Hand-over after my visit to the university robotics department.

They want a small mecanum-wheel mobile robot running ROS, with a charging dock it returns to by itself. Students write the navigation code; staff want no cables to plug in at night. We would build 600 sets a year.

**Robot**
- Carries 3.9 kg of students' equipment. 12 V supply.
- Fits a shelf bay 400 mm deep, 260 wide and 240 high, with the camera at any tilt. At most 4.5 kg empty.
- At least 1 m/s on the level, and climbs 1 in 20 ramps fully loaded.
- Lab floors are poor: all four wheels must stay down with one 20 mm out of the plane of the others. Nothing but the wheels lower than 20 mm.
- Students will set it down, loaded, on one wheel.
- All-round laser scanner with a clear view over the robot itself. Depth camera, tilted by hand 15° up and 45° down.
- Takes their teaching computer: board 100 by 80 mm, M2.5 holes on 86 by 58, 9 to 20 V, 15 W.
- Runs a two-hour class on one charge.
- A switch that stops the motors even if the software hangs.

**Dock**
- Stands loose on the floor with its back flat to a wall, and reaches at most 110 mm into the room. At most 1.5 kg.
- Charges although the robot arrives 50 mm off centre or 5° askew. Full again within 10 hours.
- Bare charging metal on both sides must be dead until the two meet.

Use is indoors and dry, on dusty floors.

Our shop is the usual one for this trade: sheet metal, machining, printing, welding, painting and electronics assembly in house, with outside moulders, casters, stampers, platers and spring makers, and the normal distributors for motors, sensors and hardware.

---

**What the floor asks of the drive**

I expect about 4.3 kg of robot, so 8.2 kg loaded, or 80 N. If it is set down on one wheel, that wheel takes all of it; I size for 100 N. On a 1 in 20 ramp gravity pulls back 4 N, and I allow the same again for rolling drag.

A 75 mm wheel needs 255 rpm for 1 m/s. A stock 12 V gearmotor with a 37 mm gearbox runs free at 366 rpm and is rated at 0.098 N m. Four give 4 × 0.098 / 0.0375 = 10.5 N against 8 N. Each bridge limits its motor to 1.5 A, which gives 0.33 N m, so the motors push with about 35 N at most.

The two motors of an axle lie end to end. Each is 60.5 mm long behind its face, and with the faces 62 mm from the centreline 3 mm is left between the encoders. The shaft sits 7 mm off the gearbox's centre. I turn it to the bottom, which leaves the bracket 23.5 mm above the floor; turned the other way it would hang at 9.5 mm.

**Keeping four wheels down**

Mecanum steering fails when a wheel lifts. A rigid chassis lifts one on the first bad tile. Springs at each corner are the obvious cure, but a 20 mm error works each spring by 5 mm. To keep half of the empty robot's 10.5 N on every wheel, the rate must be about 1.05 N/mm, and then the payload sinks the robot 9 mm. That is nearly half the ground clearance I must keep, and the charging contacts would move as much against the dock.

So the front axle rocks instead. The lower deck is split 46 mm behind that axle. A 6061 rocker under the front plate turns on a 10 mm steel pin, clamped in a 6061 beam under the rear plate. It swings 7° each way, which parts the two wheels' heights by 2 × 98 × sin 7° = 24 mm.

At the stop, 100 N on one wheel, at the outer end of a roller, puts 100 × 108 / 33 = 327 N on a 6 mm dowel. Even at its tip, 15 mm out, that bends it to 231 MPa, which a cold-drawn stainless pin carries. Moments about the rear bearing give the front one (100 × 42.7 + 327 × 4.2) / 17.2 = 328 N, against 1270 N static. A spacer and a collar let the pin's nut clamp the inner rings only, so tightening it does not stop the swing.

**A wheel made of ten rollers**

Each wheel has ten barrels at 45°. Their outline reaches the 37.5 mm radius at the ends as well as in the middle, and each covers 1.02 of its share, so the wheel rolls without steps. At 24,000 rollers a year moulds are justified: chloroprene rubber on a PA6-GF30 core, with two oiled bronze bushes on a ground stainless sleeve.

The side plates are laser-cut 1.5 mm 5052, with fingers bent 45° to face the rollers squarely. Both plates of a wheel are the same piece, so I need one left-hand and one right-hand pattern. They are clamped on a turned hub by three M3 screws into a coupling on the motor shaft.

The wheel overhangs with no bearing of its own. An outboard bearing would need a frame outside the wheel, and at 236 mm over the screw heads I have 12 mm a side. The price is bending in the shaft: with the load at the outer end of a roller, 10 mm beyond the wheel's middle, 100 N × 39 mm gives about 205 MPa where its flat begins.

**Decks, sensors and power**

Two laser-cut 5052 decks, 2 mm thick, stand 50 mm apart on brass posts. In steel they would add about 0.9 kg (two of some 43,000 mm²) and bring the robot to 5.2 kg. The computer lies between them, and its cooler has 18 mm of air above it.

On the upper deck the scanner needs height. Flat on the deck its beam would be at 154.5 mm, behind a camera that reaches 175. On 40 mm posts the lower edge of its lenses would be at 187.5 mm. The camera's rear corner rises to 187 as it tilts, and its lead goes higher: with the camera fully down the plug ends at 185 mm and points up at 50°. If the lead runs on straight for 12 mm and then bends down on a 20 mm radius, its top is at 185 + 9 + 7 + 2 = 203 mm. So the posts are 60 mm long, which puts the lenses' lower edge at 207.5 mm and the beam at 214.5. Two bought friction hinges of 0.3 N m hold the camera, whose weight asks for less than 0.07 N m.

The 9.8 Ah pack hangs under the rear plate, in a folded aluminium strap with sponge above it. Computer, sensors, boards and motors at rated load draw about 39 W, so the pack, 109 Wh at its average 11.1 V, lasts 2.8 hours.

The driver and controller boards are stacked at the rear. A small slide switch there would be slow to find, so the motor stop is a red button, 40 mm across, that latches. It stands on the left of the upper deck, with its top at 156 mm, below the scanner's beam, and its body hangs 24 mm into the free space between the decks. It cuts the motor supply through a transistor and also acts on the timers' break inputs, with no program involved. Its contact opens to stop, so a broken lead stops the motors too.

Motor leads rise through lined slots that pass their plugs, so a finished lead can be changed. The front pair has slack at the pendulum and a clip behind it.

**Meeting the dock**

Two contacts side by side would share the dock's width. Two strips of 70 mm, in the width that one of 150 takes, allow only about 30 mm of error, and contacts 80 mm apart lose 7 mm at 5°, more than a 5 mm stroke. I put them one above the other, at 55 and 86 mm, facing two level brass strips 150 mm long. Side error then only moves them along the strips, and skew does not part them.

The plungers are turned brass in an acetal block, with springs that give 1.6 N at rest and 3.6 N pressed home. At the docked 2 mm the pair pushes back 4.8 N, or 45 N mm a wheel, which the motors hold.

The contact box hangs from the upper deck on two slotted arms. Two steel struts from the rear gearboxes bear on its cover, so most of the push on arrival goes into them and not into the arms.

The robot steers home by two infrared beams from the dock, read by two receivers behind a black window. The dock is folded 1.5 mm steel, which our tumbler can deburr without bending it. Its back is aluminium: in steel that plate weighs 227 g more and the dock passes 1.5 kg. The charger's jack is in the side, clear of the wall.

**Putting it together**

The motors go on their brackets and the brackets under the two lower plates; then the pivot joins the plates. Computer, posts and wheels follow. In each wheel the plates lie loose while the rollers go in, the roller nuts draw them shut, and the three M3 screws come last. The upper deck and the contact box are built aside.

The battery goes in last, from below, behind four screws. A whole wheel comes off with two set screws.

**Check against the brief**

- Payload 3.9 kg: met for drive and deck strength: 38 N at the nose, 105 mm from the posts, gives 100 MPa even on 60 mm of width, and 5052-H32 yields at 160. Free deck area is small, and a load over 79 mm tall will shade the scanner; the department must give its equipment's size.
- Shelf bay: met. 355 mm long with the camera fully down, 236 wide, 228.5 high, in 400, 260 and 240.
- Robot mass: open. I estimate 4.34 kg as drawn, and the load tray and the stiffening for a one-wheel landing may add 0.16 kg together at most; the robot must be weighed with both.
- 1 m/s: met by calculation on 12 V. On the level, against 4 N of drag, it does about 1.35 m/s on 12 V and 1.06 on a nearly flat pack at 9.6 V. The latter stays open until the drag is measured: above 6.8 N it falls short.
- Ramp: met on paper; rolling drag is to be tested.
- Uneven floor: missed with a heavy load at a front corner; with the load near the centreline the wheels follow 24 mm. Until the stop is reached the front axle gives no support against roll, so a load at that corner can lift a rear wheel. The upper deck needs a rimmed tray that keeps the equipment out of those corners and off the stop button, and the model doesn't have it. Its bounds have to be worked out from the weighed robot, and it takes some of the free area.
- Ground clearance: met, 22.5 mm under the couplings against 20.
- One-wheel landing: open, and to be tested. Pivot and dowels have margin. The wheel fingers are the weak spot: 100 N on one gives 143 MPa in bending at its 5.2 mm neck, and twist adds to that: the load acts 4.4 mm off the plate's plane, which brings an unaided finger to about 280 MPa, past yield. Unless the clamped sleeve is shown to relieve it, the fingers need thicker sheet or a wider neck. The deck plates I estimate at up to 130 MPa with the load at the wheel's middle, but about 155 at a roller's end, so they need stiffening at the brackets, and the motor shaft's side load needs the supplier's word.
- Scanner view: met by calculation over the boards and over the camera at any tilt, with 4 mm left above the camera's lead if it bends as assumed; a stiffer one must be tied down. The price is a beam 20 mm higher than on 40 mm posts, which passes over more low obstacles. The depth camera sees those only ahead, so the department must say if that will do.
- Camera tilt: met, 17° up and 50° down against 15° and 45°.
- Teaching computer and 12 V: met, with posts on 86 by 58 mm, 9.6 to 12.6 V from the pack, and a 3 A fuse for the 2 A or so that it draws with the scanner and camera on its USB ports.
- Two-hour class: met by calculation, 2.8 hours.
- Motor stop: met in the circuit, to be tested. The red button is in reach from above as long as no equipment lies over it.
- Dock depth: met, 95 mm of 110. Dock mass: met by estimate, 1.3 kg of 1.5.
- Arrival error: met at the contacts, about 70 mm to each side and just under 7°, where a corner of the contact box meets the strip. The infrared steering is to be tested.
- Recharge: about 7 hours at 1.75 A with the computer shut down, an estimate to be tested.
- Dead metal: diodes block the robot's contacts and a transistor switches the strips; to be tested, above all that it turns on for the robot's contacts only, not for a key across both strips, and off when they part.
- Dusty floors: open. The roller bushes have no seals, and their wear must be tested before release.

design.py (build123d, millimetres) builds the pieces and their assembly, and ends with product, the parts list, where each made piece names the folder of its shop programs. Its other words: bodies: what moves as one, the first standing still; joins: how the copies of a body hold; joints: a tree, each at 0 in the pose drawn; stops: copies that meet at the end of a range; rolls: how it runs on the floor; springs: their two ends; cables: drawn only; order: each copy with the way it comes from, and how far; show: about six seconds of the product at work; along: threaded on before the wire is fixed; carries: the load of its use; yearly: how many are made in a year; spec: the ratings, loads, sizes and flows of such a product; drives: what moves each axis; tools: tool points with their payload. Part 1 of 3:

FILE: design.py
"""Mecanum ROS robot with pendulum front axle, contact box and charging dock. The nose points to -x."""
import math

from build123d import *


# ---------------------------------------------------------------- wheels
payload_kg = 3.9
wheel_d, wheelbase, track = 75, 178, 196
axle_x, axle_z, wheel_y = wheelbase / 2, wheel_d / 2, track / 2
wheel_w, roller_count, roller_angle = 34, 10, 45
roller_d, roller_end_d, roller_len = 12.5, 8.9, 31.4  # each barrel covers 1.02 of its share of the rim
roller_r = (wheel_d - roller_d) / 2
core_d, core_end_d, core_bore, core_taper = 8, 6.9, 3.4, 0.3
bush_d, bush_bore, bush_len, bush_proud, bush_grip = 5, 3, 4, 0.15, 0.03  # ISO 2795 sintered bush 3 x 5 x 4
spindle_d, spindle_bore, spindle_len = 2.96, 2.1, 32  # the ten sleeves clock the two plates to each other before these are bolted
tie_d, tie_len, tie_thread, tie_head_d, tie_head_h, tie_key, tie_key_deep = 2, 38.5, 6, 3.8, 1.6, 1.5, 1
plate_t, plate_bend_r, plate_bore = 1.5, 1.5, 16.2
slit_y, slit_w, slit_x = 24.4, 2.2, 4.3  # the slit under each finger
finger_top, finger_tip_r, finger_hole = 34, 2.7, 2.2
bolt_circle, bolt_count = 23, 3
hub_d, hub_bore, spigot_d, spigot_len = 30, 14, 16, 1.3
hub_len = wheel_w - 2 * plate_t
key_w, key_play, key_r, keyway_r = 3, 0.2, 7.1, 8.3  # a tongue lines up each plate's screw holes; its play opens the fingers 0.5 for the sleeves
flange_t, boss_d, boss_len, pilot_d, pilot_len = 5, 16, 7, 13.95, 4  # coupling
grub_z, grub_spread = -flange_t - boss_len / 2, 120  # one set screw bears on the flat

# ---------------------------------------------------------------- gearmotors: the usual 37 mm face, six M3 on a 31 circle
motor_rpm, motor_rated, motor_limit_amps, gear_efficiency = 366, 0.098, 1.5, 0.7  # free speed at 12 V, N m, and the current at which its bridge chops
motor_peak = round(gear_efficiency * motor_limit_amps * 12 / (motor_rpm * math.tau / 60), 3)  # N m at that current
gear_d, gear_len, gear_offset, gear_circle = 37, 22, 7, 31
gear_seam, gear_seam_w = 20, 0.6  # between the gearbox's shell and its end plate
can_d, can_len, encoder_len = 33, 26, 12.5
nose_d, nose_len, shaft_d, shaft_flat, shaft_len = 12, 6, 6, 5.5, 21
motor_y = 62
bracket_t, bracket_r, bracket_w, bracket_end_y, nose_hole = 2, 2, 42, 20, 12.4
bracket_dx, bracket_ys = 15, (26, 51)
strut_w, strut_foot, strut_fork = 16, 16, [(7, 9, 2), (4, 12, 1), (4, 17.5, 3), (13, 17.5, 5)]  # takes the dock's push from the contact box
strut_neck_x = 26

# ---------------------------------------------------------------- decks
m25_clear, m3_clear, m4_clear, clinch_hole = 2.7, 3.4, 4.5, 4.2
deck_t, lower_z, post_len, post_d, post_thread = 2, 76, 50, 6, 9
under_z = lower_z - deck_t
upper_z = lower_z + post_len + deck_t
seam_x, seam_gap, deck_half = -43, 1, 100
nose_edge = [(-142, 45, 4), (-113, 80, 4), (-70, 80, 24), (-55, deck_half, 6)]  # x, y, corner radius
tail_edge = [(20, 94, 60), (80, 83, 30), (97, 83, 30), (118, 89, 2), (126, 66, 4)]
tail_x = 120
post_spots = [(x, side * y) for x, y in ((-37, 93), (114, 81)) for side in (-1, 1)]
front_holes = [(12, -axle_x, 0), *[(3, -axle_x + dx, y) for dx in (-bracket_dx, bracket_dx) for y in (38, 63)],
               (3, -80, 19), (3, -66, 19), (3, -axle_x, 14), (2.5, -69, 0), (2.5, -111, 0), (2.5, -104, 12),
               (2.5, -127, 26), (2.5, -122, 21), (2.5, -127, 5), (2.5, -136, 29)]  # diameter, x, y; mirrored in y
motor_slot, camera_slot, tail_slot = (86, 0, 36, 9, 90), (13, 38, 18, 8, 90), (94, 37, 22, 9, 90)  # x, y, length, width, turn
harness_slot, lidar_slot = (14, 77, 26, 15, 0), (-40, 0, 18, 8, 90)  # every slot passes the plugs of its leads
left_hole = (15, 12, -77)
rear_holes = [(12, -30, 51), (12, 54, 51), (2.7, 7, 45), (2.7, 3, 51), (2.7, 9, 54), (2.7, 0, 61), (4, 31, 58), (2.7, -20, 74), (2.7, -18, 38)]
upper_holes = [(22.4, -8, 76), (5, 17, 77), (5, -114, 55), (4, -133, 0), (4, -133, 10), (3, 0, 22), (3, 31, 18), (3, 72, 38), (3, 109, 17), (3, 97, 73), (2.5, -53, 53)]
upper_slots = [camera_slot, (51, 37, 28, 8, 0), (64, 0, 38, 9, 90), tail_slot, lidar_slot]  # mirrored in y
cable_window = (51, 70, 60, 13, 0)  # on the right only
edging_wall, edging_lap = 0.8, 1.2  # lines the slots that leads pass

# ---------------------------------------------------------------- pendulum
pivot_z, rock_angle = 60, 7
block_t, block_gap, block_screw_dx, block_screw_y, block_thread = 20, 4, 10.5, 18, 10
rocker_x, pivot_x = seam_x - block_gap / 2 - block_t, seam_x + block_gap / 2  # their front faces
block_top = under_z - pivot_z
wing_y, wing_low, ledge_y, ledge_len = 56, 4, 18, 14  # the rocker reaches out to the front motor brackets, and its ledges under them
rocker_half = [(wing_y, block_top), (wing_y, wing_low, 2), (27, wing_low, 8), (8, -15, 6)]
beam_half = [(78, block_top), (78, 8, 2), (51, 4, 8), (38, -10, 5)]  # the pivot block reaches out toward the deck posts
recess_w, recess_deep, stud_thread = 44, 7, 6  # the recess takes the pivot nut and the battery strap
dowel_d, dowel_len, dowel_hole, rocker_dowel_y, beam_dowel_y, dowel_grip = 3, 8, 3.2, 50, 66, 0.02  # they square each plate to 0.15 degrees
ball_bore, ball_d, ball_w, ball_rim_d, ball_rim_t, ball_ring_d = 10, 22, 6, 25, 1.5, 13.8  # F6900ZZ flanged bearing, 1270 N static
ball_seat, ball_float = ball_d - 0.01, 0.2  # the rear flange stays off the block, so the nut's clamp passes the inner rings only
spacer_d, spacer_bore = 13.5, 10.1
spacer_len, collar_len = block_t - 2 * (ball_w - ball_rim_t) + ball_float, block_gap - ball_rim_t - ball_float
pin_d, pin_len, pin_head_d, pin_head_len, pin_step = 9.99, 37.5, 16, 4, 0.5
pin_thread, pin_pitch, pin_thread_len, pin_relief, pin_relief_d, pin_flats, pin_flats_len = 8, 1.25, 13, 2, 6.2, 13, 3
stop_y, stop_d, stop_len = 33, 6, 35
stop_drop = (stop_d / 2 + stop_y * math.sin(math.radians(rock_angle)) - wing_low) / math.cos(math.radians(rock_angle))

# ---------------------------------------------------------------- battery
battery_x, battery_l, battery_w, battery_h = 21.5, 65, 124, 24
# Two strips of soft sponge, 35 kPa at a third, lie close to the strap's screws: they press the 4 N pack with 35 N and leave the plate flat
pad_t, pad_squeeze, pad_l, pad_w, pad_dx = 4, 1.3, 10, 50, 24
strap_t, strap_r, strap_w, strap_play, strap_wing, strap_hole = 1.5, 1.5, 40, 0.3, 11.5, (41.5, 13)
strap_notch = (17, 9)  # passes the pivot nut
ear_drop, ear_h, ear_tab, ear_play = 4, 8, 11, 0.5  # four ears reach round the pack's ends
battery_z = under_z - pad_t + pad_squeeze - battery_h
pack_lead_dx, pack_lead_z = 6, 58  # both leads leave the pack's right end between the ears, clear of the strap's way on and off
coupler_x, coupler_y, coupler_drop, coupler_d, coupler_lens = 72, 71, 6.5, 9, (22, 14)  # parts the pack's charge lead from the box
lead_clip_xy, lead_clip_drop, lead_pitch, motor_lead_d = (-8, 77.5), 12, 6, 3.5  # holds the front motors' leads clear of floor and wheel

# ---------------------------------------------------------------- sensors
lidar_x, lidar_d, lidar_h, lidar_base_h, lidar_post_len, lidar_grid = -36.5, 79.3, 39, 10, 60, (44, 37)  # its lenses clear the lead of the tilted camera
lidar_foot = 1.5
lidar_z = upper_z + lidar_post_len + lidar_foot
camera_x, camera_z, camera_w, camera_depth, camera_h = -136, 144, 168, 42, 31
lens_ys, lens_d = (33, -16, -41), 13
camera_cap, camera_seam = 2.5, 0.4  # the seam between its front cap and its sleeve
camera_port_z = camera_z + 8  # USB-C, in the middle of its back
tilt_x, tilt_z, tilt_range = -128, upper_z + 4.5, (-17.4, 50.1)  # looking up, its tail nears the deck; positive looks down
hinge_y, hinge_w, hinge_front, hinge_back, hinge_base_t, hinge_leaf = 26, 24, -6, 18, 1.5, (2.5, 5.5)
hinge_base_holes, hinge_collar = [(15, -9.5), (15, 9.5)], 3
hinge_leaf_holes = [(6.5, 0), (14, 0)]
foot_x, foot_l, foot_w, foot_sink, foot_sink_d = -118, 28, 62, 3, 6
foot_z = tilt_z + hinge_leaf[1]
foot_h = camera_z - foot_z
camera_screws = [(-116, -7), (-116, 7)]

# ---------------------------------------------------------------- boards
pcb_t, controller_t, pcb_corner = 1.6, 2, 3  # the controller's overhang carries the main switch, sockets and terminals
stack_x, stack_grid, stack_w, stack_near, stack_far = 45.5, (49, 58), 56, 32.5, 52.5  # the 58 x 49 holes of a Raspberry Pi
low_post_len, high_post_len = 12, 15
driver_z = upper_z + low_post_len
controller_z = driver_z + pcb_t + high_post_len
computer_x, computer_grid, computer_post_len = 18, (86, 58), 6  # Jetson carrier board
computer_z = lower_z + computer_post_len
port_y, usb_xs, usb_z, type_c_x, barrel_x = 46, (-6, 11), 13.5, -39, 44  # its sockets
button_pins_x, button_pins = 3, 12  # the row of pins under the module's edge
fan_xy, fan_z, fan_d = (0.5, -10), 18, 35
adapter_xy, adapter_size, adapter_post_len = (-63, -55.5), (38, 37), 10
adapter_holes = [(x, y) for x in (-11, 4) for y in (-14.5, 14.5)]
adapter_z = upper_z - deck_t - adapter_post_len - pcb_t
way_pitch, socket_h, socket_deep, side_entry, top_entry = 2.5, 6.1, 5.5, 11.5, 7  # JST XH
plug_out, usb_plug_out, plug_lead_y, xt30_len, plug_grip = 2.5, 18, 8, 13.1, 0.03
# Sockets: the middle of the mouth on its board, and the turn of its mouth from +y
motor_sockets = [(-18, stack_far, 0), (1, stack_far, 0), (stack_w / 2, -12, -90), (stack_w / 2, 7, -90)]
battery_socket, feed_socket = (18.7, stack_far, 0), (stack_w / 2, 21, -90)
can_socket, host_socket = (stack_w / 2, 12, -90), (-9, stack_near, 0)
lidar_socket, adapter_socket = (-adapter_size[0] / 2, 0, 90), (13, adapter_size[1] / 2, 0)
header_xy, header_ways, header_pitch, header_socket_h = (-23.5, 0), 14, 2.54, 8.5
# What stands on the controller
spare_socket, terminal_xy, radio_xy = (1.5, -stack_far, 180), (-12, -47.5), (24.5, -16)
main_switch_xy, stop_socket, trimmer_xy, display_xy = (-24, -39.5), (-22.5, -49), (14, -48), (-4, 13)
# The stop button stands in the upper deck's left 22.4 hole, and its lead rises through the slot opposite the camera's
stop_button_xy, stop_button_d, stop_neck_d, stop_button_deep, stop_nut = (-8, -76), 40, 22, 26, (28, 11)
stop_slot = (camera_slot[0], -camera_slot[1], *camera_slot[2:])
display_pins_y = -12.3

# ---------------------------------------------------------------- contact box
shell_t, shell_r, shell_gap, shell_relief = 1.2, 1.5, 0.2, 1.2  # the corner seams stay open
box_x, box_depth, box_w, box_z, box_h = 179, 31, 130, 25, 104  # box_x: its rear face
box_posts = [(side * 38, z) for z in (62, 121) for side in (-1, 1)]
box_standoff, box_spacer = 12, 16
cover_x, cover_t, cover_play = box_x - box_standoff - pcb_t - box_spacer, 2, 0.5  # cover_x: its inner face
side_x, jack_z, service_z, service_pitch, service_nose, jack_hole = 158.5, 112, 65.5, 18, 1.8, 8.2
arm_t, arm_r, arm_w, arm_y, arm_end_x, arm_end_z = 3, 3, 13, 57, 97, 82
arm_screw_x, arm_slot_x, arm_slot, arm_zs = 119, 114, 20, (94, 116)
contact_zs, contact_stroke, contact_hole = (55, 86), 5, 16
guide_t, guide_w, guide_h, guide_bore, guide_pocket, guide_pocket_d, guide_screw_y = 15, 26, 56, 5, 7, 8.5, 8
guide_z, guide_thread = sum(contact_zs) / 2, 9
guide_x = box_x - shell_t
plunger_d, plunger_head_d, plunger_head_len, plunger_nose_r, plunger_thread_len = 4.9, 12, 6, 3, 7
spring_d, spring_wire, spring_coils, spring_free = 7.5, 0.5, 4, 16  # 1.6 N at rest and 3.6 N pressed home
spring_len = guide_pocket + contact_stroke
eye_z, eye_y, eye_pane, pane_t = 114, 8, (48, 16), 2  # infrared receivers
eye_bar, eye_opening = 17, (12, 9)  # behind the bar's edge each receiver sees 55 degrees to its own side and 7 across
hood_w, hood_h, hood_cell, hood_screw_y, hood_len = 46, 12, (13, 8), 19, 8
hood_pilot, hood_hole, terminal_t, terminal_len = 1.7, 2.4, 0.8, 12
charge_w, charge_zs, charge_notch = 100, (46, 125.5), (30, 101)
charge_side_sockets = [(42, charge_zs[0], 180), (28, charge_zs[0], 180), (-42, charge_zs[0], 180)]  # service, jack, contacts
charge_top_sockets = [(-32, 100, 0), (-25, 53, 0)]  # CAN, battery
cover_slots = [(x, y, 20, 12, 0) for x, y, _ in charge_top_sockets]

# ---------------------------------------------------------------- dock: in use it stands with its back to a wall, which takes the robot's push
dock_x, dock_y, dock_depth, dock_w, dock_h, dock_foot = 270, 7.5, 80, 204, 145, 1.5
dock_t, dock_r = 1.5, 1.2  # stiff enough for the tumbler to break its cut edges
back_x = dock_depth - dock_t
band_zs, band_depth, band_lap, band_r, band_play = (114, 131), 59, 4, 2, 0.5
lip_h, lip_hole, lip_ys = 14, 9.5, (-80, 80)  # return flanges for the back
strip_l, strip_h, strip_t, strip_r, strip_leg = 150, 20, 1.2, 1, 7
insulator_l, insulator_t, insulator_thread = 145.2, 12, 7.5
stud_y, stud_len, stud_hole, insulator_screw_y = 55, 20, 12, 30
emitter_z, emitter_size, emitter_zs, emitter_post_y = 122, 72, (92, 130), 31
emitter_y, fin_len = 3.5, 62  # an emitter on each side of the fin: the beams share a lane of 2 degrees each way
emitter_posts = [(side * emitter_post_y, z) for z in (97, 125) for side in (-1, 1)]
emitter_sockets = [(14, emitter_zs[0], 180), (-14, emitter_zs[0], 180)]  # inlet, strips
inlet_x, inlet_z = 50, 35  # in the right side, clear of the wall
dock_gap = dock_x - insulator_t - strip_t - (guide_x + contact_stroke + plunger_head_len)
docked, outing = 2, 250  # how far the contacts are pressed in, and how far the robot drives off
dock_feet = [(x, y) for x in (10, 70) for y in (-86, 86)]

BASE = (Align.CENTER, Align.CENTER, Align.MIN)
HANG = (Align.CENTER, Align.CENTER, Align.MAX)
UP, DOWN, FORE, AFT, LEFT, RIGHT = (0, 0, 1), (0, 0, -1), (-1, 0, 0), (1, 0, 0), (0, -1, 0), (0, 1, 0)


# ================================================================ helpers
def outline(corners):
    """A face through corners (x, y) or (x, y, radius)."""
    with BuildSketch() as face:
        area = sum(a[0] * b[1] - a[1] * b[0] for a, b in zip(corners, corners[1:] + corners[:1]))
        Polygon(*[c[:2] for c in (corners if area > 0 else corners[::-1])], align=None)
        for x, y, *radius in corners:
            if radius and radius[0]:
                fillet(face.vertices().sort_by_distance((x, y, 0))[0], radius[0])
    return face.sketch


def folded(line, t, r):
    """The section of sheet bent at right angles: line is one face of it, and the metal lies to its left."""
    ways = [(Vector(b) - Vector(a)).normalized() for a, b in zip(line, line[1:])]
    lefts = [Vector(-w.Y, w.X) * t for w in ways]
    near, far = [line[0]], [tuple(Vector(line[0]) + lefts[0])[:2]]
    for k, corner in enumerate(line[1:-1]):
        turns_left = ways[k].cross(ways[k + 1]).Z > 0
        near.append((*corner, r + t if turns_left else r))
        far.append((*tuple(Vector(corner) + lefts[k] + lefts[k + 1])[:2], r if turns_left else r + t))
    return outline([*near, line[-1], tuple(Vector(line[-1]) + lefts[-1])[:2], *far[::-1]])


def turned(profile):
    """A solid of revolution about z from (radius, z) corners."""
    with BuildPart() as body:
        with BuildSketch(Plane.XZ):
            add(outline(profile))
        revolve(axis=Axis.Z)
    return body.part


def tube_profile(outer, bore, length, c):
    return [(bore / 2 + c, 0), (outer / 2 - c, 0), (outer / 2, c), (outer / 2, length - c), (outer / 2 - c, length),
            (bore / 2 + c, length), (bore / 2, length - c), (bore / 2, c)]


def tapped_rod_profile(outer, length, thread, tap_drill, depth, c):
    """A rod with a blind tapped hole in each end."""
    drilled = depth + 4 * (thread - tap_drill)
    end = [(0, drilled + 0.3 * tap_drill), (tap_drill / 2, drilled), (tap_drill / 2, depth), (thread / 2, depth), (thread / 2, 0),
           (outer / 2 - c, 0), (outer / 2, c)]
    return end + [(r, length - z) for r, z in end[::-1]]


def blind_thread(thread, tap_drill, depth):
    """What a blind tapped hole takes away, down from z = 0."""
    drilled = depth + 4 * (thread - tap_drill)
    return turned([(0, 0), (thread / 2, 0), (thread / 2, -depth), (tap_drill / 2, -depth), (tap_drill / 2, -drilled), (0, -drilled - 0.3 * tap_drill)])


def both_sides(rows, at):
    """Rows and their mirror images; at is the place of y in a row."""
    return [r for row in rows for r in ([row, (*row[:at], -row[at], *row[at + 1:])] if row[at] else [row])]


def grid(x, size):
    return [(x + i * size[0] / 2, j * size[1] / 2) for i in (-1, 1) for j in (-1, 1)]


def facing(point, way):
    """The place at point whose z axis points that way."""
    return Plane(origin=point, z_dir=way).location


def pierced(face, holes, slots=()):
    with BuildSketch() as flat:
        add(face)
        for d in sorted({h[0] for h in holes}):
            with Locations(*[h[1:] for h in holes if h[0] == d]):
                Circle(d / 2, mode=Mode.SUBTRACT)
        for x, y, length, width, turn in slots:
            with Locations((x, y)):
                SlotOverall(length, width, rotation=turn, mode=Mode.SUBTRACT)
    return flat.sketch


def sheet(face, t):
    with BuildPart() as plate:
        extrude(face, amount=t, dir=UP)
    return plate.part


def mirrored_edge(half):
    return half + [(x, -y, *r) for x, y, *r in half[::-1] if y]


# ================================================================ screw patterns that two pieces share
bracket_spots = [(dx, y) for dx in (-bracket_dx, bracket_dx) for y in bracket_ys]
axle_spots = {x: [(x + dx, side * y) for side in (-1, 1) for dx, y in bracket_spots] for x in (-axle_x, axle_x)}
rocker_spots, beam_spots = ([(seam_x + way * block_screw_dx, side * block_screw_y) for side in (-1, 1)] for way in (-1, 1))
rocker_dowels, beam_dowels = ([(seam_x + way * block_screw_dx, side * y) for side in (-1, 1)] for way, y in ((-1, rocker_dowel_y), (1, beam_dowel_y)))
ledge_spots = [spot for spot in axle_spots[-axle_x] if spot[0] > -axle_x]
nut_spots = [spot for spot in axle_spots[-axle_x] + axle_spots[axle_x] if spot not in ledge_spots]
gear_spots = [(gear_circle / 2 * math.cos(k * math.pi / 3), gear_offset + gear_circle / 2 * math.sin(k * math.pi / 3)) for k in range(6)]
bolt_spots = [(bolt_circle / 2 * math.sin(k * math.tau / bolt_count), bolt_circle / 2 * math.cos(k * math.tau / bolt_count)) for k in range(bolt_count)]
strap_spots = grid(battery_x, (2 * strap_hole[0], 2 * strap_hole[1]))
computer_spots, stack_spots, lidar_spots = grid(computer_x, computer_grid), grid(stack_x, stack_grid), grid(lidar_x, lidar_grid)
adapter_spots = [(adapter_xy[0] + x, adapter_xy[1] + y) for x, y in adapter_holes]
hinge_spots = [(tilt_x + x, side * hinge_y + y) for side in (-1, 1) for x, y in hinge_base_holes]
leaf_spots = [(tilt_x + x, side * (hinge_y + y)) for side in (-1, 1) for x, y in hinge_leaf_holes]
arm_spots = [(arm_screw_x, -arm_y), (arm_screw_x, arm_y)]
cover_arm_spots = [(side * arm_y, z) for side in (-1, 1) for z in arm_zs]
lip_spots = [(y, z) for z in (dock_foot + lip_hole, dock_h - lip_hole) for y in lip_ys]
sized = lambda d, spots: [(d, *spot) for spot in spots]


# ================================================================ decks and posts
def make_front_plate():
    """The front third of the lower deck, which rocks with the front axle."""
    edge = outline(mirrored_edge([*nose_edge, (seam_x - seam_gap / 2, deck_half, 1)]))
    holes = both_sides(front_holes, 2) + sized(m3_clear, axle_spots[-axle_x]) + sized(m4_clear, rocker_spots) + sized(dowel_hole, rocker_dowels)
    return sheet(pierced(edge, holes), deck_t)


def make_rear_plate():
    edge = outline(mirrored_edge([(seam_x + seam_gap / 2, deck_half, 1), *tail_edge, (tail_x, 0, 200)]))
    holes = (both_sides(rear_holes, 2) + [left_hole] + sized(m3_clear, axle_spots[axle_x] + post_spots) + sized(clinch_hole, strap_spots)
             + sized(m4_clear, beam_spots) + sized(dowel_hole, beam_dowels) + sized(m25_clear, computer_spots))
    return sheet(pierced(edge, holes, [motor_slot, harness_slot]), deck_t)


def make_upper_deck():
    edge = outline(mirrored_edge([*nose_edge, (seam_x, deck_half, 30), *tail_edge, (tail_x, 0, 200)]))
    holes = (both_sides(upper_holes, 2) + sized(m3_clear, post_spots + lidar_spots + hinge_spots)
             + sized(m25_clear, stack_spots + adapter_spots) + sized(m4_clear, arm_spots))
    return sheet(pierced(edge, holes, both_sides(upper_slots, 1) + [cable_window]), deck_t)


def make_deck_post():
    return turned(tapped_rod_profile(post_d, post_len, 3, 2.5, post_thread, 0.3))


def make_motor_bracket():
    """The origin is the wheel axis on the gearbox's face; y points outward."""
    top = under_z - axle_z
    with BuildPart() as bracket:
        with BuildSketch(Plane.YZ):
            add(folded([(bracket_t, gear_offset), (bracket_t, top), (bracket_end_y - motor_y, top)], bracket_t, bracket_r))
        extrude(amount=bracket_w / 2, both=True)
        fillet(bracket.edges().filter_by(Axis.Z).group_by(Axis.Y)[0], 3)
        with BuildSketch(Plane.XZ):
            with Locations((0, gear_offset)):
                Circle(bracket_w / 2)
        extrude(amount=-bracket_t)
        with BuildSketch(Plane.XZ):
            Circle(nose_hole / 2)
            with Locations(*gear_spots):
                Circle(m3_clear / 2)
        extrude(amount=-bracket_t, mode=Mode.SUBTRACT)
        with Locations(*[(dx, y - motor_y, top) for dx, y in bracket_spots]):
            Hole(clinch_hole / 2, bracket_t)
    return bracket.part


def make_battery_strap():
    """A hat section, screwed on from below so that the pack can be changed; z = 0 is the underside of the deck."""
    half, low = battery_l / 2 + strap_play, battery_z - under_z
    end = half + strap_t + strap_wing
    with BuildPart() as strap:
        with BuildSketch(Plane.XZ):
            add(folded([(end, 0), (half, 0), (half, low), (-half, low), (-half, 0), (-end, 0)], strap_t, strap_r))
        extrude(amount=strap_w / 2, both=True)
        with Locations(*[(x - battery_x, y) for x, y in strap_spots]):
            Hole(m3_clear / 2, strap_t)
        with BuildSketch():
            with Locations((-end, 0), (end, 0)):
                RectangleRounded(2 * strap_notch[1], strap_notch[0], 2)
        extrude(amount=-strap_t, mode=Mode.SUBTRACT)
        with BuildSketch(Plane.XY.offset(-ear_drop)):
            for way in (-1, 1):
                wall, tip, reach = way * half, way * (half - ear_tab), way * (battery_w / 2 + ear_play)
                add(folded([(tip, reach), (wall, reach), (wall, -reach), (tip, -reach)], strap_t, strap_r))
        extrude(amount=-ear_h)
    return strap.part


def make_battery_pad():
    return sheet(outline([(x, y, 3) for x, y in [(-pad_l / 2, -pad_w / 2), (pad_l / 2, -pad_w / 2), (pad_l / 2, pad_w / 2), (-pad_l / 2, pad_w / 2)]]), pad_t)


# ================================================================ pendulum
# In both blocks the pivot runs along z from the front face, and y points up to the deck.
rocker_corners, beam_corners = ([*half, *[(-x, y, *r) for x, y, *r in half[::-1]]] for half in (rocker_half, beam_half))
stop_spots = [(-stop_y, -stop_drop), (stop_y, -stop_drop)]
from_deck = lambda spots, front, top=block_top: [facing((y, top, x - front), RIGHT) for x, y in spots]


def lead_in(d, length, c=0.3):
    """What a through hole with two chamfered mouths takes away, up from z = 0."""
    return turned([(0, 0), (d / 2 + c, 0), (d / 2, c), (d / 2, length - c), (d / 2 + c, length), (0, length)])


def make_rocker_block():
    """Carries the front axle on two pressed-in bearings; each wing comes down on a stop dowel."""
    ledge_top = block_top - bracket_t
    with BuildPart() as rocker:
        extrude(outline(rocker_corners), amount=block_t, dir=UP)
        with BuildSketch():
            add(outline(rocker_corners))
            with Locations(*[(side * (ledge_y + wing_y) / 2, ledge_top) for side in (-1, 1)]):
                Rectangle(wing_y - ledge_y, ledge_top - wing_low, align=(Align.CENTER, Align.MAX), mode=Mode.INTERSECT)
        extrude(amount=ledge_len, dir=DOWN)
        add(lead_in(ball_seat, block_t), mode=Mode.SUBTRACT)
        with Locations(*from_deck(rocker_spots, rocker_x)):
            add(blind_thread(4, 3.3, block_thread), mode=Mode.SUBTRACT)
        with Locations(*from_deck(rocker_dowels, rocker_x)):
            Hole((dowel_d - dowel_grip) / 2)
        with Locations(*from_deck(ledge_spots, rocker_x, ledge_top)):
            Hole(3 / 2)  # tapped M3
    return rocker.part


def make_pivot_block():
    """A beam under the rear plate, held by two cap screws and the computer's front posts. The pin slides in; the dowels are pressed."""
    with BuildPart() as beam:
        extrude(outline(beam_corners), amount=block_t, dir=UP)
        with Locations((0, 0, block_t)):
            Box(recess_w, 2 * block_top, recess_deep, align=HANG, mode=Mode.SUBTRACT)
        add(lead_in(ball_bore, block_t - recess_deep), mode=Mode.SUBTRACT)
        with Locations(*stop_spots):
            add(lead_in(stop_d - dowel_grip, block_t), mode=Mode.SUBTRACT)
        with Locations(*from_deck(beam_spots, pivot_x)):
            add(blind_thread(4, 3.3, block_thread), mode=Mode.SUBTRACT)
        with Locations(*from_deck(computer_spots[:2], pivot_x)):
            add(blind_thread(2.5, 2.05, stud_thread), mode=Mode.SUBTRACT)
        with Locations(*from_deck(beam_dowels, pivot_x)):
            Hole((dowel_d - dowel_grip) / 2)
    return beam.part


pin_top, pin_tip, pin_point = -pin_step - pin_head_len, pin_len + pin_thread_len, (pin_thread - pin_relief_d) / 2
pin_profile = [(0, pin_top), (pin_head_d / 2 - 0.5, pin_top), (pin_head_d / 2, pin_top + 0.5), (pin_head_d / 2, -pin_step), (spacer_d / 2, -pin_step),
               (spacer_d / 2, 0), (pin_d / 2, 0), (pin_d / 2, pin_len - 0.3), (pin_d / 2 - 0.3, pin_len), (pin_relief_d / 2, pin_len),
               (pin_relief_d / 2, pin_len + pin_relief), (pin_thread / 2, pin_len + pin_relief), (pin_thread / 2, pin_tip - pin_point),
               (pin_relief_d / 2, pin_tip), (0, pin_tip)]


def make_pivot_pin():
    """A shoulder pin with an M8 end, and two flats for a spanner."""
    with BuildPart() as pin:
        add(turned(pin_profile))
        with Locations(*[(side * (pin_flats / 2 + 1), 0, pin_top) for side in (-1, 1)]):
            Box(2, pin_head_d, pin_flats_len, align=BASE, mode=Mode.SUBTRACT)
    return pin.part


def make_pivot_spacer():
    return turned(tube_profile(spacer_d, spacer_bore, spacer_len, 0.1))


def make_pivot_collar():
    return turned(tube_profile(spacer_d, spacer_bore, collar_len, 0.1))


def make_bearing_outer():
    return turned([(ball_ring_d / 2 + 0.1, 0), (ball_rim_d / 2, 0), (ball_rim_d / 2, ball_rim_t), (ball_d / 2, ball_rim_t), (ball_d / 2, ball_w),
                   (ball_ring_d / 2 + 0.1, ball_w), (ball_ring_d / 2, ball_w - 0.1), (ball_ring_d / 2, 0.1)])


def make_bearing_inner():
    return turned(tube_profile(ball_ring_d, ball_bore, ball_w, 0.1))


# ================================================================ mecanum wheel: z is its axis, and the first roller lies on +y
lean = math.radians(roller_angle)
tab_face = spindle_len / 2 + plate_t
bend_setback = (plate_bend_r + plate_t) * math.tan(lean / 2)
bend_corner = (tab_face - wheel_w / 2 * math.cos(lean)) / math.sin(lean)
bend_x = bend_corner - bend_setback
tab_len = (tab_face * math.sin(lean) - bend_corner) / math.cos(lean) - bend_setback  # from the end of the bend to the hole
finger_low = slit_y + slit_w
finger_step = 360 / roller_count
finger_heel = (finger_top * math.cos(math.radians(finger_step)) - slit_y) / math.sin(math.radians(finger_step))


def plate_web(reach):
    """The flat middle of a wheel plate, with its fingers cut off at x = reach."""
    finger = [(finger_heel, finger_top), (reach, finger_top), (reach, finger_low), (slit_x, finger_low), (slit_x, slit_y)]
    corners = [tuple(Vector(p).rotate(Axis.Z, -k * finger_step))[:2] for k in range(roller_count) for p in finger]
    with BuildSketch() as web:
        add(outline(corners))
        with PolarLocations(0, roller_count):
            with Locations((slit_x, slit_y + slit_w / 2)):
                Circle(slit_w / 2, mode=Mode.SUBTRACT)
        Circle(plate_bore / 2, mode=Mode.SUBTRACT)
        with Locations((0, -key_r)):
            Rectangle(key_w - key_play, plate_bore / 2, align=(Align.CENTER, Align.MAX))
    return pierced(web.sketch, sized(m3_clear, bolt_spots))


def plate_tab():
    """The bent end of a finger, from the end of its bend at x = 0."""
    centre = Vector(tab_len, roller_r)

    def touch(y, side):
        ray = Vector(0, y) - centre
        return centre + ray.normalized().rotate(Axis.Z, side * math.degrees(math.acos(finger_tip_r / ray.length))) * finger_tip_r

    with BuildSketch() as tab:
        with BuildLine():
            Polyline(touch(finger_top, -1), (0, finger_top), (0, finger_low), touch(finger_low, 1))
            ThreePointArc(touch(finger_low, 1), centre + Vector(finger_tip_r, 0), touch(finger_top, -1))
        make_face()
        with Locations(centre):
            Circle(finger_hole / 2, mode=Mode.SUBTRACT)
    return tab.sketch


def make_wheel_plate_right():
    """Its fingers point clockwise, seen from outside. Both plates of a wheel are alike."""
    inner = wheel_w / 2 - plate_t
    bend = Axis((bend_x, 0, inner - plate_bend_r), RIGHT)
    with BuildPart() as finger:
        with BuildSketch(Plane.YZ.offset(bend_x)):
            with Locations(((finger_low + finger_top) / 2, inner + plate_t / 2)):
                Rectangle(finger_top - finger_low, plate_t)
        revolve(axis=bend, revolution_arc=roller_angle)
        extrude((Pos(bend_x, 0, inner) * plate_tab()).rotate(bend, roller_angle), amount=plate_t, dir=(math.sin(lean), 0, math.cos(lean)))
    with BuildPart() as plate:
        extrude(Pos(0, 0, inner) * plate_web(bend_x), amount=plate_t, dir=UP)
        with PolarLocations(0, roller_count):
            add(finger.part)
    return plate.part


def make_wheel_plate_left():
    with BuildPart() as plate:
        add(make_wheel_plate_right())
        mirror(about=Plane.YZ, mode=Mode.REPLACE)
    return plate.part


hub_half = [(hub_bore / 2, hub_len / 2 + spigot_len - 0.3), (hub_bore / 2 + 0.3, hub_len / 2 + spigot_len), (spigot_d / 2 - 0.3, hub_len / 2 + spigot_len),
            (spigot_d / 2, hub_len / 2 + spigot_len - 0.3), (spigot_d / 2, hub_len / 2), (hub_d / 2 - 0.5, hub_len / 2), (hub_d / 2, hub_len / 2 - 0.5)]


def make_wheel_hub():
    with BuildPart() as hub:
        add(turned(hub_half + [(r, -z) for r, z in hub_half[::-1]]))
        with Locations(*bolt_spots):
            Hole(m3_clear / 2)
        Box(key_w, keyway_r, wheel_w + 2, align=(Align.CENTER, Align.MAX, Align.CENTER), mode=Mode.SUBTRACT)
    return hub.part


coupling_profile = [(shaft_d / 2 + 0.4, -flange_t - boss_len), (boss_d / 2 - 0.5, -flange_t - boss_len), (boss_d / 2, 0.5 - flange_t - boss_len),
                    (boss_d / 2, -flange_t), (hub_d / 2 - 0.4, -flange_t), (hub_d / 2, 0.4 - flange_t), (hub_d / 2, -0.4), (hub_d / 2 - 0.4, 0),
                    (pilot_d / 2, 0), (pilot_d / 2, pilot_len - 0.5), (pilot_d / 2 - 0.5, pilot_len), (shaft_d / 2, pilot_len),
                    (shaft_d / 2, 0.4 - flange_t - boss_len)]


grub_ways = [tuple(Vector(RIGHT).rotate(Axis.Z, -turn)) for turn in (0, grub_spread)]


def make_coupling():
    """z = 0 bears on the wheel; the bore is 6 H7 for the gearmotor's D-shaft."""
    with BuildPart() as coupling:
        add(turned(coupling_profile))
        with Locations(*bolt_spots):
            Hole(3 / 2)  # tapped M3
        with Locations(*[facing((0, 0, grub_z), way) for way in grub_ways]):
            Cylinder(4 / 2, boss_d, align=BASE, mode=Mode.SUBTRACT)  # tapped M4
    return coupling.part


def make_roller():
    """The rubber barrel, moulded on its core."""
    with BuildPart() as roller:
        with BuildSketch(Plane.XZ):
            with BuildLine():
                low, high = (roller_end_d / 2, -roller_len / 2), (roller_end_d / 2, roller_len / 2)
                ThreePointArc(low, (roller_d / 2, 0), high)
                Polyline(high, (core_end_d / 2, roller_len / 2), (core_d / 2, 0), (core_end_d / 2, -roller_len / 2), low)
            make_face()
        revolve(axis=Axis.Z)
    return roller.part


seat_r, seat_z = (bush_d - bush_grip) / 2, roller_len / 2 + bush_proud - bush_len
core_inside = [(seat_r + 0.3, roller_len / 2), (seat_r, roller_len / 2 - 0.3), (seat_r, seat_z), ((core_bore + core_taper) / 2, seat_z), (core_bore / 2, 0)]


def make_roller_core():
    """It has a seat for a bush in each end, and tapers both ways from the middle."""
    half = [(core_d / 2, 0), (core_end_d / 2, roller_len / 2), *core_inside]
    return turned(half + [(r, -z) for r, z in half[-2:0:-1]])


def make_roller_axle():
    """A ground sleeve, clamped between two fingers by the screw through it."""
    return turned([(r, z - spindle_len / 2) for r, z in tube_profile(spindle_d, spindle_bore, spindle_len, 0.1)])


tie_head = [(tie_head_d / 2, 0), (tie_head_d / 2, tie_head_h - 0.5), (tie_head_d / 2 - 0.5, tie_head_h)]


def make_roller_screw():
    """A long screw with a low head and a short thread, which takes a lock nut."""
    return screw(tie_d, tie_len, tie_head, tie_key, tie_key_deep)


# ================================================================ camera foot
def make_camera_foot():
    """The bar between the camera and its hinges; x and y are the robot's."""
    with BuildPart() as foot:
        with BuildSketch():
            with Locations((foot_x, 0)):
                RectangleRounded(foot_l, foot_w, 2)
        extrude(amount=foot_h)
        with Locations(*[(x, y, foot_h) for x, y in leaf_spots]):
            CounterBoreHole(m3_clear / 2, foot_sink_d / 2, foot_sink)
        with Locations(*camera_screws):
            Hole(m3_clear / 2)
    return foot.part


# ================================================================ contact box and dock
def tray(width, z0, z1, depth, t, r, lip=0):
    """A panel in the plane x = 0 with four flanges toward +x. Top and bottom lap over the sides, and may end in lips."""
    bend = r + t
    with BuildPart() as shell:
        with BuildSketch(Plane.XY.offset(z0 + bend)):
            add(folded([(depth, width / 2), (0, width / 2), (0, -width / 2), (depth, -width / 2)], t, r))
        extrude(amount=z1 - z0 - 2 * bend)
        with BuildSketch(Plane.XZ):
            ends = [[(depth, z1 - lip)], [(depth, z0 + lip)]] if lip else [[], []]
            add(folded([*ends[0], (depth, z1), (0, z1), (0, z0), (depth, z0), *ends[1]], t, r))
        extrude(amount=width / 2 - bend, both=True)
        start, stop = bend + shell_relief, depth - bend - shell_relief if lip else depth
        with Locations(*[((start + stop) / 2, 0, z) for z in (z0 + t / 2, z1 - t / 2)]):
            Box(stop - start, width, t)
        with Locations(*[((start + depth) / 2, side * (width - t) / 2, (z0 + z1) / 2) for side in (-1, 1)]):
            Box(depth - start, t, z1 - z0 - 2 * (t + shell_gap))
    return shell.part


# The box's pieces are drawn from behind: x = 0 is its rear face, x runs forward and y to the robot's left.
box_panel_holes = (sized(clinch_hole, box_posts) + sized(contact_hole, [(0, z) for z in contact_zs])
                   + sized(m3_clear, [(-guide_screw_y, guide_z), (guide_screw_y, guide_z)]))
box_side_holes = [(jack_hole, box_x - side_x, jack_z), *[(m25_clear, box_x - side_x, service_z + k * service_pitch / 2) for k in (-1, 1)]]
eye_spots = [(side * (eye_bar + eye_opening[0]) / 2, eye_z) for side in (-1, 1)]
service_slot = (box_x - side_x, service_z, 10, 4, 90)


def make_box_shell():
    with BuildPart() as shell:
        add(tray(box_w, box_z, box_z + box_h, box_depth, shell_t, shell_r))
        with BuildSketch(Plane.YZ):
            for d, y, z in box_panel_holes:
                with Locations((y, z)):
                    Circle(d / 2)
            with Locations(*eye_spots):
                RectangleRounded(*eye_opening, 1)
        extrude(amount=shell_t, mode=Mode.SUBTRACT)
        with BuildSketch(Plane.XZ.offset(-box_w / 2)):
            for d, x, z in box_side_holes:
                with Locations((x, z)):
                    Circle(d / 2)
            with Locations(service_slot[:2]):
                SlotOverall(*service_slot[2:])
        extrude(amount=shell_t, mode=Mode.SUBTRACT)
    return shell.part


def rounded_plate(x0, x1, y0, y1, r):
    return outline([(x0, y0, r), (x1, y0, r), (x1, y1, r), (x0, y1, r)])


def make_box_cover():
    """Drawn from the front: x runs to the robot's left, y up."""
    inset = shell_t + cover_play
    edge = rounded_plate(inset - box_w / 2, box_w / 2 - inset, box_z + inset, box_z + box_h - inset, 1)
    return sheet(pierced(edge, sized(m3_clear, box_posts) + sized(clinch_hole, cover_arm_spots), cover_slots), cover_t)


arm_x = cover_x - cover_t


def make_box_arm():
    """Hangs the box from the upper deck; x and z are the robot's."""
    top = upper_z + arm_t
    with BuildPart() as arm:
        with BuildSketch(Plane.XZ):
            add(folded([(arm_x, arm_end_z), (arm_x, top), (arm_end_x, top)], arm_t, arm_r))
        extrude(amount=arm_w / 2, both=True)
        fillet(arm.edges().filter_by(Axis.Z).group_by(Axis.X)[0] + arm.edges().filter_by(Axis.X).group_by(Axis.Z)[0], 3)
        with BuildSketch(Plane.XY.offset(upper_z)):
            with Locations((arm_slot_x, 0)):
                SlotOverall(arm_slot, m4_clear)
        extrude(amount=arm_t, mode=Mode.SUBTRACT)
        with BuildSketch(Plane.YZ.offset(arm_x)):
            with Locations((0, sum(arm_zs) / 2)):
                SlotCenterToCenter(arm_zs[1] - arm_zs[0], m3_clear, rotation=90)
        extrude(amount=-arm_t, mode=Mode.SUBTRACT)
    return arm.part


strut_len = arm_x - axle_x
strut_holes = [(x, z - gear_offset) for x, z in gear_spots if x > 0]


def strut_web(length):
    """The strut seen from the side, cut off at that length."""
    return pierced(outline(mirrored_edge([*strut_fork, (strut_neck_x, strut_w / 2, 10), (length, strut_w / 2)])), sized(m3_clear, strut_holes))


def make_box_strut():
    """Lies under three screws of a rear gearbox, and the box's cover bears on its foot. The origin is the middle of the gearbox's face; y points outward."""
    outside = 2 * bracket_t
    with BuildPart() as strut:
        extrude(Plane.XZ.offset(-bracket_t) * strut_web(strut_len - strut_foot), amount=bracket_t, dir=RIGHT)
        with BuildSketch():
            add(folded([(strut_len, outside - strut_foot), (strut_len, outside), (strut_len - strut_foot, outside)], bracket_t, bracket_r))
        extrude(amount=strut_w / 2, both=True)
    return strut.part


def make_contact_guide():
    """z = 0 lies on the box's rear wall, and the block reaches down from it; y is up."""
    with BuildPart() as guide:
        Box(guide_w, guide_h, guide_t, align=HANG)
        with Locations(*[(0, z - guide_z) for z in contact_zs]):
            CounterBoreHole(guide_bore / 2, guide_pocket_d / 2, guide_pocket)
        with Locations((-guide_screw_y, 0), (guide_screw_y, 0)):
            add(blind_thread(3, 2.5, guide_thread), mode=Mode.SUBTRACT)
    return guide.part


plunger_len = guide_t + contact_stroke
plunger_profile = [(0, -plunger_len - plunger_thread_len), (1.1, -plunger_len - plunger_thread_len), (1.5, 0.4 - plunger_len - plunger_thread_len),
                   (1.5, -plunger_len - 1.3), (1.15, -plunger_len - 1.3), (1.15, -plunger_len), (plunger_d / 2 - 0.3, -plunger_len),
                   (plunger_d / 2, 0.3 - plunger_len), (plunger_d / 2, 0), (plunger_head_d / 2, 0), (plunger_head_d / 2, plunger_head_len, plunger_nose_r),
                   (0, plunger_head_len)]


def make_contact_plunger():
    """z = 0 is the underside of the head; the far end is threaded M3."""
    return turned(plunger_profile)


def make_contact_spring():
    with BuildPart() as spring:
        Cylinder(spring_d / 2, spring_len, align=BASE)
        Cylinder(spring_d / 2 - spring_wire, spring_len, align=BASE, mode=Mode.SUBTRACT)
    return spring.part


def make_box_window():
    return sheet(rounded_plate(-eye_pane[0] / 2, eye_pane[0] / 2, -eye_pane[1] / 2, eye_pane[1] / 2, 2), pane_t)


def make_receiver_hood():
    """Two cells with a wall between them, which keep stray light off the receivers."""
    with BuildPart() as hood:
        with BuildSketch():
            RectangleRounded(hood_w, hood_h, 2)
            with Locations((-eye_y, 0), (eye_y, 0)):
                RectangleRounded(*hood_cell, 1, mode=Mode.SUBTRACT)
            with Locations((-hood_screw_y, 0), (hood_screw_y, 0)):
                Circle(hood_pilot / 2, mode=Mode.SUBTRACT)
        extrude(amount=hood_len)
    return hood.part


def make_emitter_baffle():
    """The hood's middle wall runs on to the window as a fin: each emitter stands against it, and lights only its own side."""
    with BuildPart() as baffle:
        add(make_receiver_hood())
        Box(2 * eye_y - hood_cell[0], hood_h, fin_len, align=BASE)
    return baffle.part


dock_panel_holes = [(d, side * y, z) for z in contact_zs for d, y in ((stud_hole, stud_y), (m3_clear, insulator_screw_y)) for side in (-1, 1)]


def make_dock_shell():
    """Front, sides and floor, up to the lid; x = 0 is its front face."""
    with BuildPart() as shell:
        add(tray(dock_w, dock_foot, dock_h, back_x, dock_t, dock_r, lip_h))
        split(bisect_by=Plane.XY.offset(band_zs[1]), keep=Keep.BOTTOM)
        with Locations((0, 0, band_zs[0])):
            Box(2 * band_depth, dock_w, band_zs[1] - band_zs[0], align=BASE, mode=Mode.SUBTRACT)
        with BuildSketch(Plane.YZ):
            for d, y, z in dock_panel_holes:
                with Locations((y, z)):
                    Circle(d / 2)
        extrude(amount=dock_t, mode=Mode.SUBTRACT)
        with Locations(*[facing((back_x, y, z), AFT) for y, z in lip_spots[:2]]):
            Hole(clinch_hole / 2, dock_t)
        with Locations(facing((inlet_x, dock_w / 2, inlet_z), RIGHT)):
            Hole(jack_hole / 2, dock_t)
    return shell.part


def make_dock_lid():
    """Butt-welded on the shell's sides and ground flush; x runs down from its top, z from front to back."""
    with BuildPart() as lid:
        add(tray(dock_w, 0, back_x, dock_h - band_zs[1], dock_t, dock_r))
        with Locations(*[(lip_hole, y, back_x) for y in lip_ys]):
            Hole(clinch_hole / 2, dock_t)
    return lid.part


def make_dock_back():
    """Drawn from behind: x is the robot's y, and y is up."""
    edge = rounded_plate(-dock_w / 2, dock_w / 2, dock_foot, dock_h, dock_r + dock_t)
    return sheet(pierced(edge, sized(m3_clear, lip_spots) + sized(clinch_hole, emitter_posts)), dock_t)


def make_dock_window():
    """A strip of black acrylic that lets infrared through, bent to line the front and both sides; the glue stays elastic."""
    half, end = dock_w / 2 - dock_t - band_play, band_depth + band_lap
    with BuildPart() as window:
        with BuildSketch(Plane.XY.offset(band_zs[0] - band_lap)):
            add(folded([(end, half), (dock_t, half), (dock_t, -half), (end, -half)], pane_t, band_r))
        extrude(amount=band_zs[1] - band_zs[0] + 2 * band_lap)
    return window.part


def make_dock_strip():
    """x = 0 is its contact face."""
    with BuildPart() as strip:
        with BuildSketch():
            add(folded([(strip_leg, strip_l / 2), (0, strip_l / 2), (0, -strip_l / 2), (strip_leg, -strip_l / 2)], strip_t, strip_r))
        extrude(amount=strip_h / 2, both=True)
    return strip.part


def make_strip_insulator():
    """x = 0 lies on the dock's front."""
    with BuildPart() as insulator:
        Box(insulator_t, insulator_l, strip_h, align=(Align.MAX, Align.CENTER, Align.CENTER))
        with Locations(*[facing((0, y, 0), AFT) for y in (-stud_y, stud_y)]):
            Hole(m3_clear / 2)
        with Locations(*[facing((0, y, 0), AFT) for y in (-insulator_screw_y, insulator_screw_y)]):
            add(blind_thread(3, 2.5, insulator_thread), mode=Mode.SUBTRACT)
    return insulator.part


# ================================================================ bare circuit boards
def make_driver_board():
    legs = [(1.9, battery_socket[0] + dx, stack_far - xt30_len) for dx in (-2.5, 2.5)]  # XT30PW
    return sheet(pierced(rounded_plate(-stack_w / 2, stack_w / 2, -stack_near, stack_far, pcb_corner), sized(m25_clear, grid(0, stack_grid)) + legs), pcb_t)


def make_controller_board():
    return sheet(pierced(rounded_plate(-stack_w / 2, stack_w / 2, -stack_far, stack_near, pcb_corner), sized(m25_clear, grid(0, stack_grid))), controller_t)


def make_adapter_board():
    w, h = adapter_size
    return sheet(pierced(rounded_plate(-w / 2, w / 2, -h / 2, h / 2, 2), sized(m25_clear, adapter_holes)), pcb_t)


def make_charge_board():
    """It stands astride the contact guide; x runs to the robot's left, y up."""
    half = [(charge_notch[0] / 2, charge_notch[1], 2), (charge_notch[0] / 2, charge_zs[0], 1), (charge_w / 2, charge_zs[0], 1), (charge_w / 2, charge_zs[1], 2)]
    edge = outline(half + [(-x, y, r) for x, y, r in half[::-1]])
    return sheet(pierced(edge, sized(3.2, box_posts) + sized(hood_hole, [(-hood_screw_y, eye_z), (hood_screw_y, eye_z)])), pcb_t)


def make_dock_board():
    edge = rounded_plate(-emitter_size / 2, emitter_size / 2, *emitter_zs, 2)
    return sheet(pierced(edge, sized(3.2, emitter_posts) + sized(hood_hole, [(-hood_screw_y, emitter_z), (hood_screw_y, emitter_z)])), pcb_t)

# ================================================================ bought units
def make_gearmotor():
    """The origin is the shaft's axis on the gearbox's face; y points up."""
    with BuildPart() as motor:
        with Locations((0, gear_offset)):
            Cylinder(gear_d / 2, gear_len, align=HANG)
            chamfer(motor.edges().filter_by(GeomType.CIRCLE), 0.6)
            Cylinder(can_d / 2, gear_len + can_len, align=HANG)
        fillet(motor.edges().group_by(Axis.Z)[0], 1.5)
        with Locations((0, gear_offset, -gear_seam - gear_seam_w)):
            add(make_ring(gear_d - 2 * gear_seam_w, gear_d + 1, gear_seam_w), mode=Mode.SUBTRACT)
        Cylinder(nose_d / 2, nose_len, align=BASE)
        with Locations((0, 0, nose_len)):
            Hole(shaft_d / 2, nose_len + 10)
        with Locations(*gear_spots):
            Cylinder(3 / 2, 5, align=HANG, mode=Mode.SUBTRACT)
    return motor.part


def make_encoder_cap():
    with BuildPart() as cap:
        with Locations((0, gear_offset, -gear_len - can_len)):
            Cylinder(can_d / 2, encoder_len, align=HANG)
        fillet(cap.edges().filter_by(GeomType.CIRCLE), 1)
    return cap.part


def make_motor_shaft():
    with BuildPart() as shaft:
        add(turned([(0, -10), (shaft_d / 2 - 0.01, -10), (shaft_d / 2 - 0.01, shaft_len - 0.5), (shaft_d / 2 - 0.5, shaft_len), (0, shaft_len)]))
        with Locations((0, shaft_flat - shaft_d / 2 + 1, nose_len + 1)):
            Box(shaft_d, 2, shaft_len, align=BASE, mode=Mode.SUBTRACT)
    return shaft.part


def make_battery():
    with BuildPart() as pack:
        Box(battery_l, battery_w, battery_h, align=BASE)
        fillet(pack.edges(), 3)
    return pack.part


def make_lidar_base():
    with BuildPart() as base:
        add(turned([(0, 0), (lidar_d / 2, 0, 1.5), (lidar_d / 2, lidar_base_h - 0.4), (lidar_d / 2 - 0.4, lidar_base_h), (0, lidar_base_h)]))
        with Locations(*grid(0, lidar_grid)):
            Cylinder(4, lidar_foot, align=HANG)
        with Locations(*[(x, y, -lidar_foot) for x, y in grid(0, lidar_grid)]):
            Cylinder(3 / 2, 7, align=BASE, mode=Mode.SUBTRACT)
        with Locations((0, 0, lidar_base_h)):
            Hole(5, 7)  # the spindle's seat
    return base.part


def make_lidar_cover():
    r, wall = lidar_d / 2 - 0.2, 1.5
    return turned([(r - wall, lidar_base_h), (r, lidar_base_h), (r - 0.3, lidar_h, 2), (1.5, lidar_h), (1.2, lidar_h - 0.4), (0, lidar_h - 0.4),
                   (0, lidar_h - wall), (r - 0.3 - wall, lidar_h - wall)])


def make_lidar_rotor():
    """The spinning head, with its laser and receiver lenses."""
    with BuildPart() as rotor:
        add(turned([(0, lidar_base_h - 7), (4.98, lidar_base_h - 7), (4.98, lidar_base_h + 1), (33, lidar_base_h + 1), (33, lidar_base_h + 4), (0, lidar_base_h + 4)]))
        with Locations((0, 0, lidar_base_h + 4)):
            Box(44, 36, 20, align=BASE)
        with Locations(*[facing((-22, y, lidar_base_h + 15), FORE) for y in (-9, 9)]):
            Cylinder(7, 8, align=BASE)
    return rotor.part


def make_camera():
    """The origin is the middle of its lower front edge."""
    front = Plane.YZ.shift_origin((0, 0, camera_h / 2))
    with BuildPart() as camera:
        with BuildSketch(front):
            SlotOverall(camera_w, camera_h)
        extrude(amount=camera_depth)
        fillet(camera.edges().group_by(Axis.X)[0] + camera.edges().group_by(Axis.X)[-1], 1)
        with BuildSketch(front):
            SlotOverall(camera_w - 5, camera_h - 5)
        extrude(amount=1, mode=Mode.SUBTRACT)
        with BuildSketch(front.offset(camera_cap)):
            SlotOverall(camera_w + 1, camera_h + 1)
            SlotOverall(camera_w - 2 * camera_seam, camera_h - 2 * camera_seam, mode=Mode.SUBTRACT)
        extrude(amount=camera_seam, mode=Mode.SUBTRACT)
        with BuildSketch(front):
            with Locations(*[(y, 0) for y in lens_ys]):
                Circle(lens_d / 2)
            with Locations((21, 4), (21, -4)):
                Circle(1.5)  # proximity sensor
            with Locations((-64, 0), (64, 0)):
                Circle(0.8)  # microphones
        extrude(amount=3.5, mode=Mode.SUBTRACT)
        with Locations(*[(x - camera_x, y) for x, y in camera_screws]):
            Cylinder(3 / 2, 7, align=BASE, mode=Mode.SUBTRACT)
        with BuildSketch(Plane.YZ.offset(camera_depth)):
            with Locations((0, camera_port_z - camera_z)):
                RectangleRounded(8.3, 2.5, 0.9)  # USB-C
        extrude(amount=-6.2, mode=Mode.SUBTRACT)
    return camera.part


def make_camera_lens():
    return turned([(0, 0), (lens_d / 2, 0), (lens_d / 2, 2), (3.5, 2), (2, 1), (0, 1.4)])


def make_hinge_base():
    """The fixed half of a friction hinge, with its pin and spring nuts; the origin is on the pin."""
    low = upper_z - tilt_z
    with BuildPart() as base:
        with Locations((hinge_front, 0, low)):
            Box(hinge_back + 2 - hinge_front, hinge_w, hinge_base_t, align=(Align.MIN, Align.CENTER, Align.MIN))
        with Locations(*[facing((0, side * 7, 0), (0, side, 0)) for side in (-1, 1)]):
            Cylinder(3.5, hinge_w / 2 - 7, align=BASE)
        Cylinder(1.5, hinge_w + 3, rotation=(90, 0, 0))
        with Locations(*[(x, y, low) for x, y in hinge_base_holes]):
            Cylinder(2.3, hinge_collar, align=BASE)
            Cylinder(3 / 2, hinge_collar, align=BASE, mode=Mode.SUBTRACT)
    return base.part


def make_hinge_leaf():
    with BuildPart() as leaf:
        with Locations((hinge_front, 0, hinge_leaf[0])):
            Box(hinge_back - hinge_front, 13.8, hinge_leaf[1] - hinge_leaf[0], align=(Align.MIN, Align.CENTER, Align.MIN))
        Cylinder(2.8, 13.8, rotation=(90, 0, 0))
        Cylinder(1.5, 13.8, rotation=(90, 0, 0), mode=Mode.SUBTRACT)
        with Locations(*[(x, y, hinge_leaf[0]) for x, y in hinge_leaf_holes]):
            Cylinder(3 / 2, hinge_leaf[1] - hinge_leaf[0], align=BASE, mode=Mode.SUBTRACT)
    return leaf.part


def block(x0, x1, y0, y1, z0, z1):
    return Solid.make_box(x1 - x0, y1 - y0, z1 - z0, Plane(origin=(x0, y0, z0)))


def make_computer_board():
    """The carrier with its module; the origin is the middle of its holes."""
    with BuildPart() as board:
        extrude(pierced(rounded_plate(-47, 53, -33, port_y, 3), sized(m25_clear, grid(0, computer_grid))), amount=pcb_t, dir=UP)
        add(block(-36, 37, 11, 18, pcb_t, 10))  # module socket
        add(block(-34.5, 35.5, -31, 14, 8, 9.2))  # module
        add(block(47, 52, -24, 27, pcb_t, 10))  # pin header
        with Locations((button_pins_x, -25, pcb_t)):
            Box(button_pins * header_pitch, header_pitch, header_pitch, align=BASE)
        with Locations((button_pins_x, -29, pcb_t + header_pitch / 2)):
            with GridLocations(header_pitch, 0, button_pins, 1):
                Box(0.6, 6, 0.6)
    return board.part


def make_computer_stud():
    return turned([(0, pcb_t), (2.3, pcb_t), (2.3, 8), (0, 8)])


def make_computer_cooler():
    with BuildPart() as cooler:
        add(block(-29, 30, -30, 10, 9.2, 26))
        with Locations((*fan_xy, 13)):
            with GridLocations(0, 4, 1, 9):
                Box(59, 2.4, 11.8, align=BASE, mode=Mode.SUBTRACT)
        with Locations((*fan_xy, fan_z)):
            Cylinder(fan_d / 2 + 0.5, 10, align=BASE, mode=Mode.SUBTRACT)
    return cooler.part


def make_computer_fan():
    with BuildPart() as fan:
        Cylinder(7, 7.5, align=BASE)
        with PolarLocations(fan_d / 4 + 2.5, 9):
            with Locations((0, 0, 4)):
                Box(fan_d / 2 - 6, 7, 0.8, rotation=(40, 0, 0))
    return fan.part


def make_computer_ports():
    """The row of sockets on the computer's right."""
    with BuildPart() as ports:
        add(block(-45, 50, port_y - 8, port_y, pcb_t, 3))
        for x, w, h in [(type_c_x, 10, 6), (-23, 15, 15), (usb_xs[0], 15, 17.5), (usb_xs[1], 15, 17.5), (28.5, 17, 8), (barrel_x, 10, 12)]:
            add(block(x - w / 2, x + w / 2, port_y - 13, port_y, pcb_t, h))
        for x, w, z, h in [(type_c_x, 8.3, 3.8, 2.5), (-23, 11.5, 8, 8), (28.5, 14, 5, 4), *[(x, 12, z, 4.5) for x in usb_xs for z in (5.5, usb_z)]]:
            add(block(x - w / 2, x + w / 2, port_y - 8, port_y, z - h / 2, z + h / 2), mode=Mode.SUBTRACT)
        with Locations(facing((barrel_x, port_y, 7.5), RIGHT)):
            Hole(5.5 / 2, 9)
    return ports.part


def make_angle_plug(nose, grip_w, grip_low):
    """A moulded plug whose lead leaves upward. nose: its metal end, across and high, or a diameter."""
    with BuildPart() as plug:
        add(block(-grip_w / 2, grip_w / 2, 0, 13, -grip_low, 7))
        fillet(plug.edges(), 1)
        with Locations((0, plug_lead_y, 7)):
            Cone(3.5, 2.8, 3, align=BASE)
        with BuildSketch(Plane.XZ):
            Rectangle(nose[0], nose[1] + plug_grip) if isinstance(nose, tuple) else Circle((nose + plug_grip) / 2)
        extrude(amount=7.5)
    return plug.part


def socket_width(ways):
    return (ways - 1) * way_pitch + 4.9
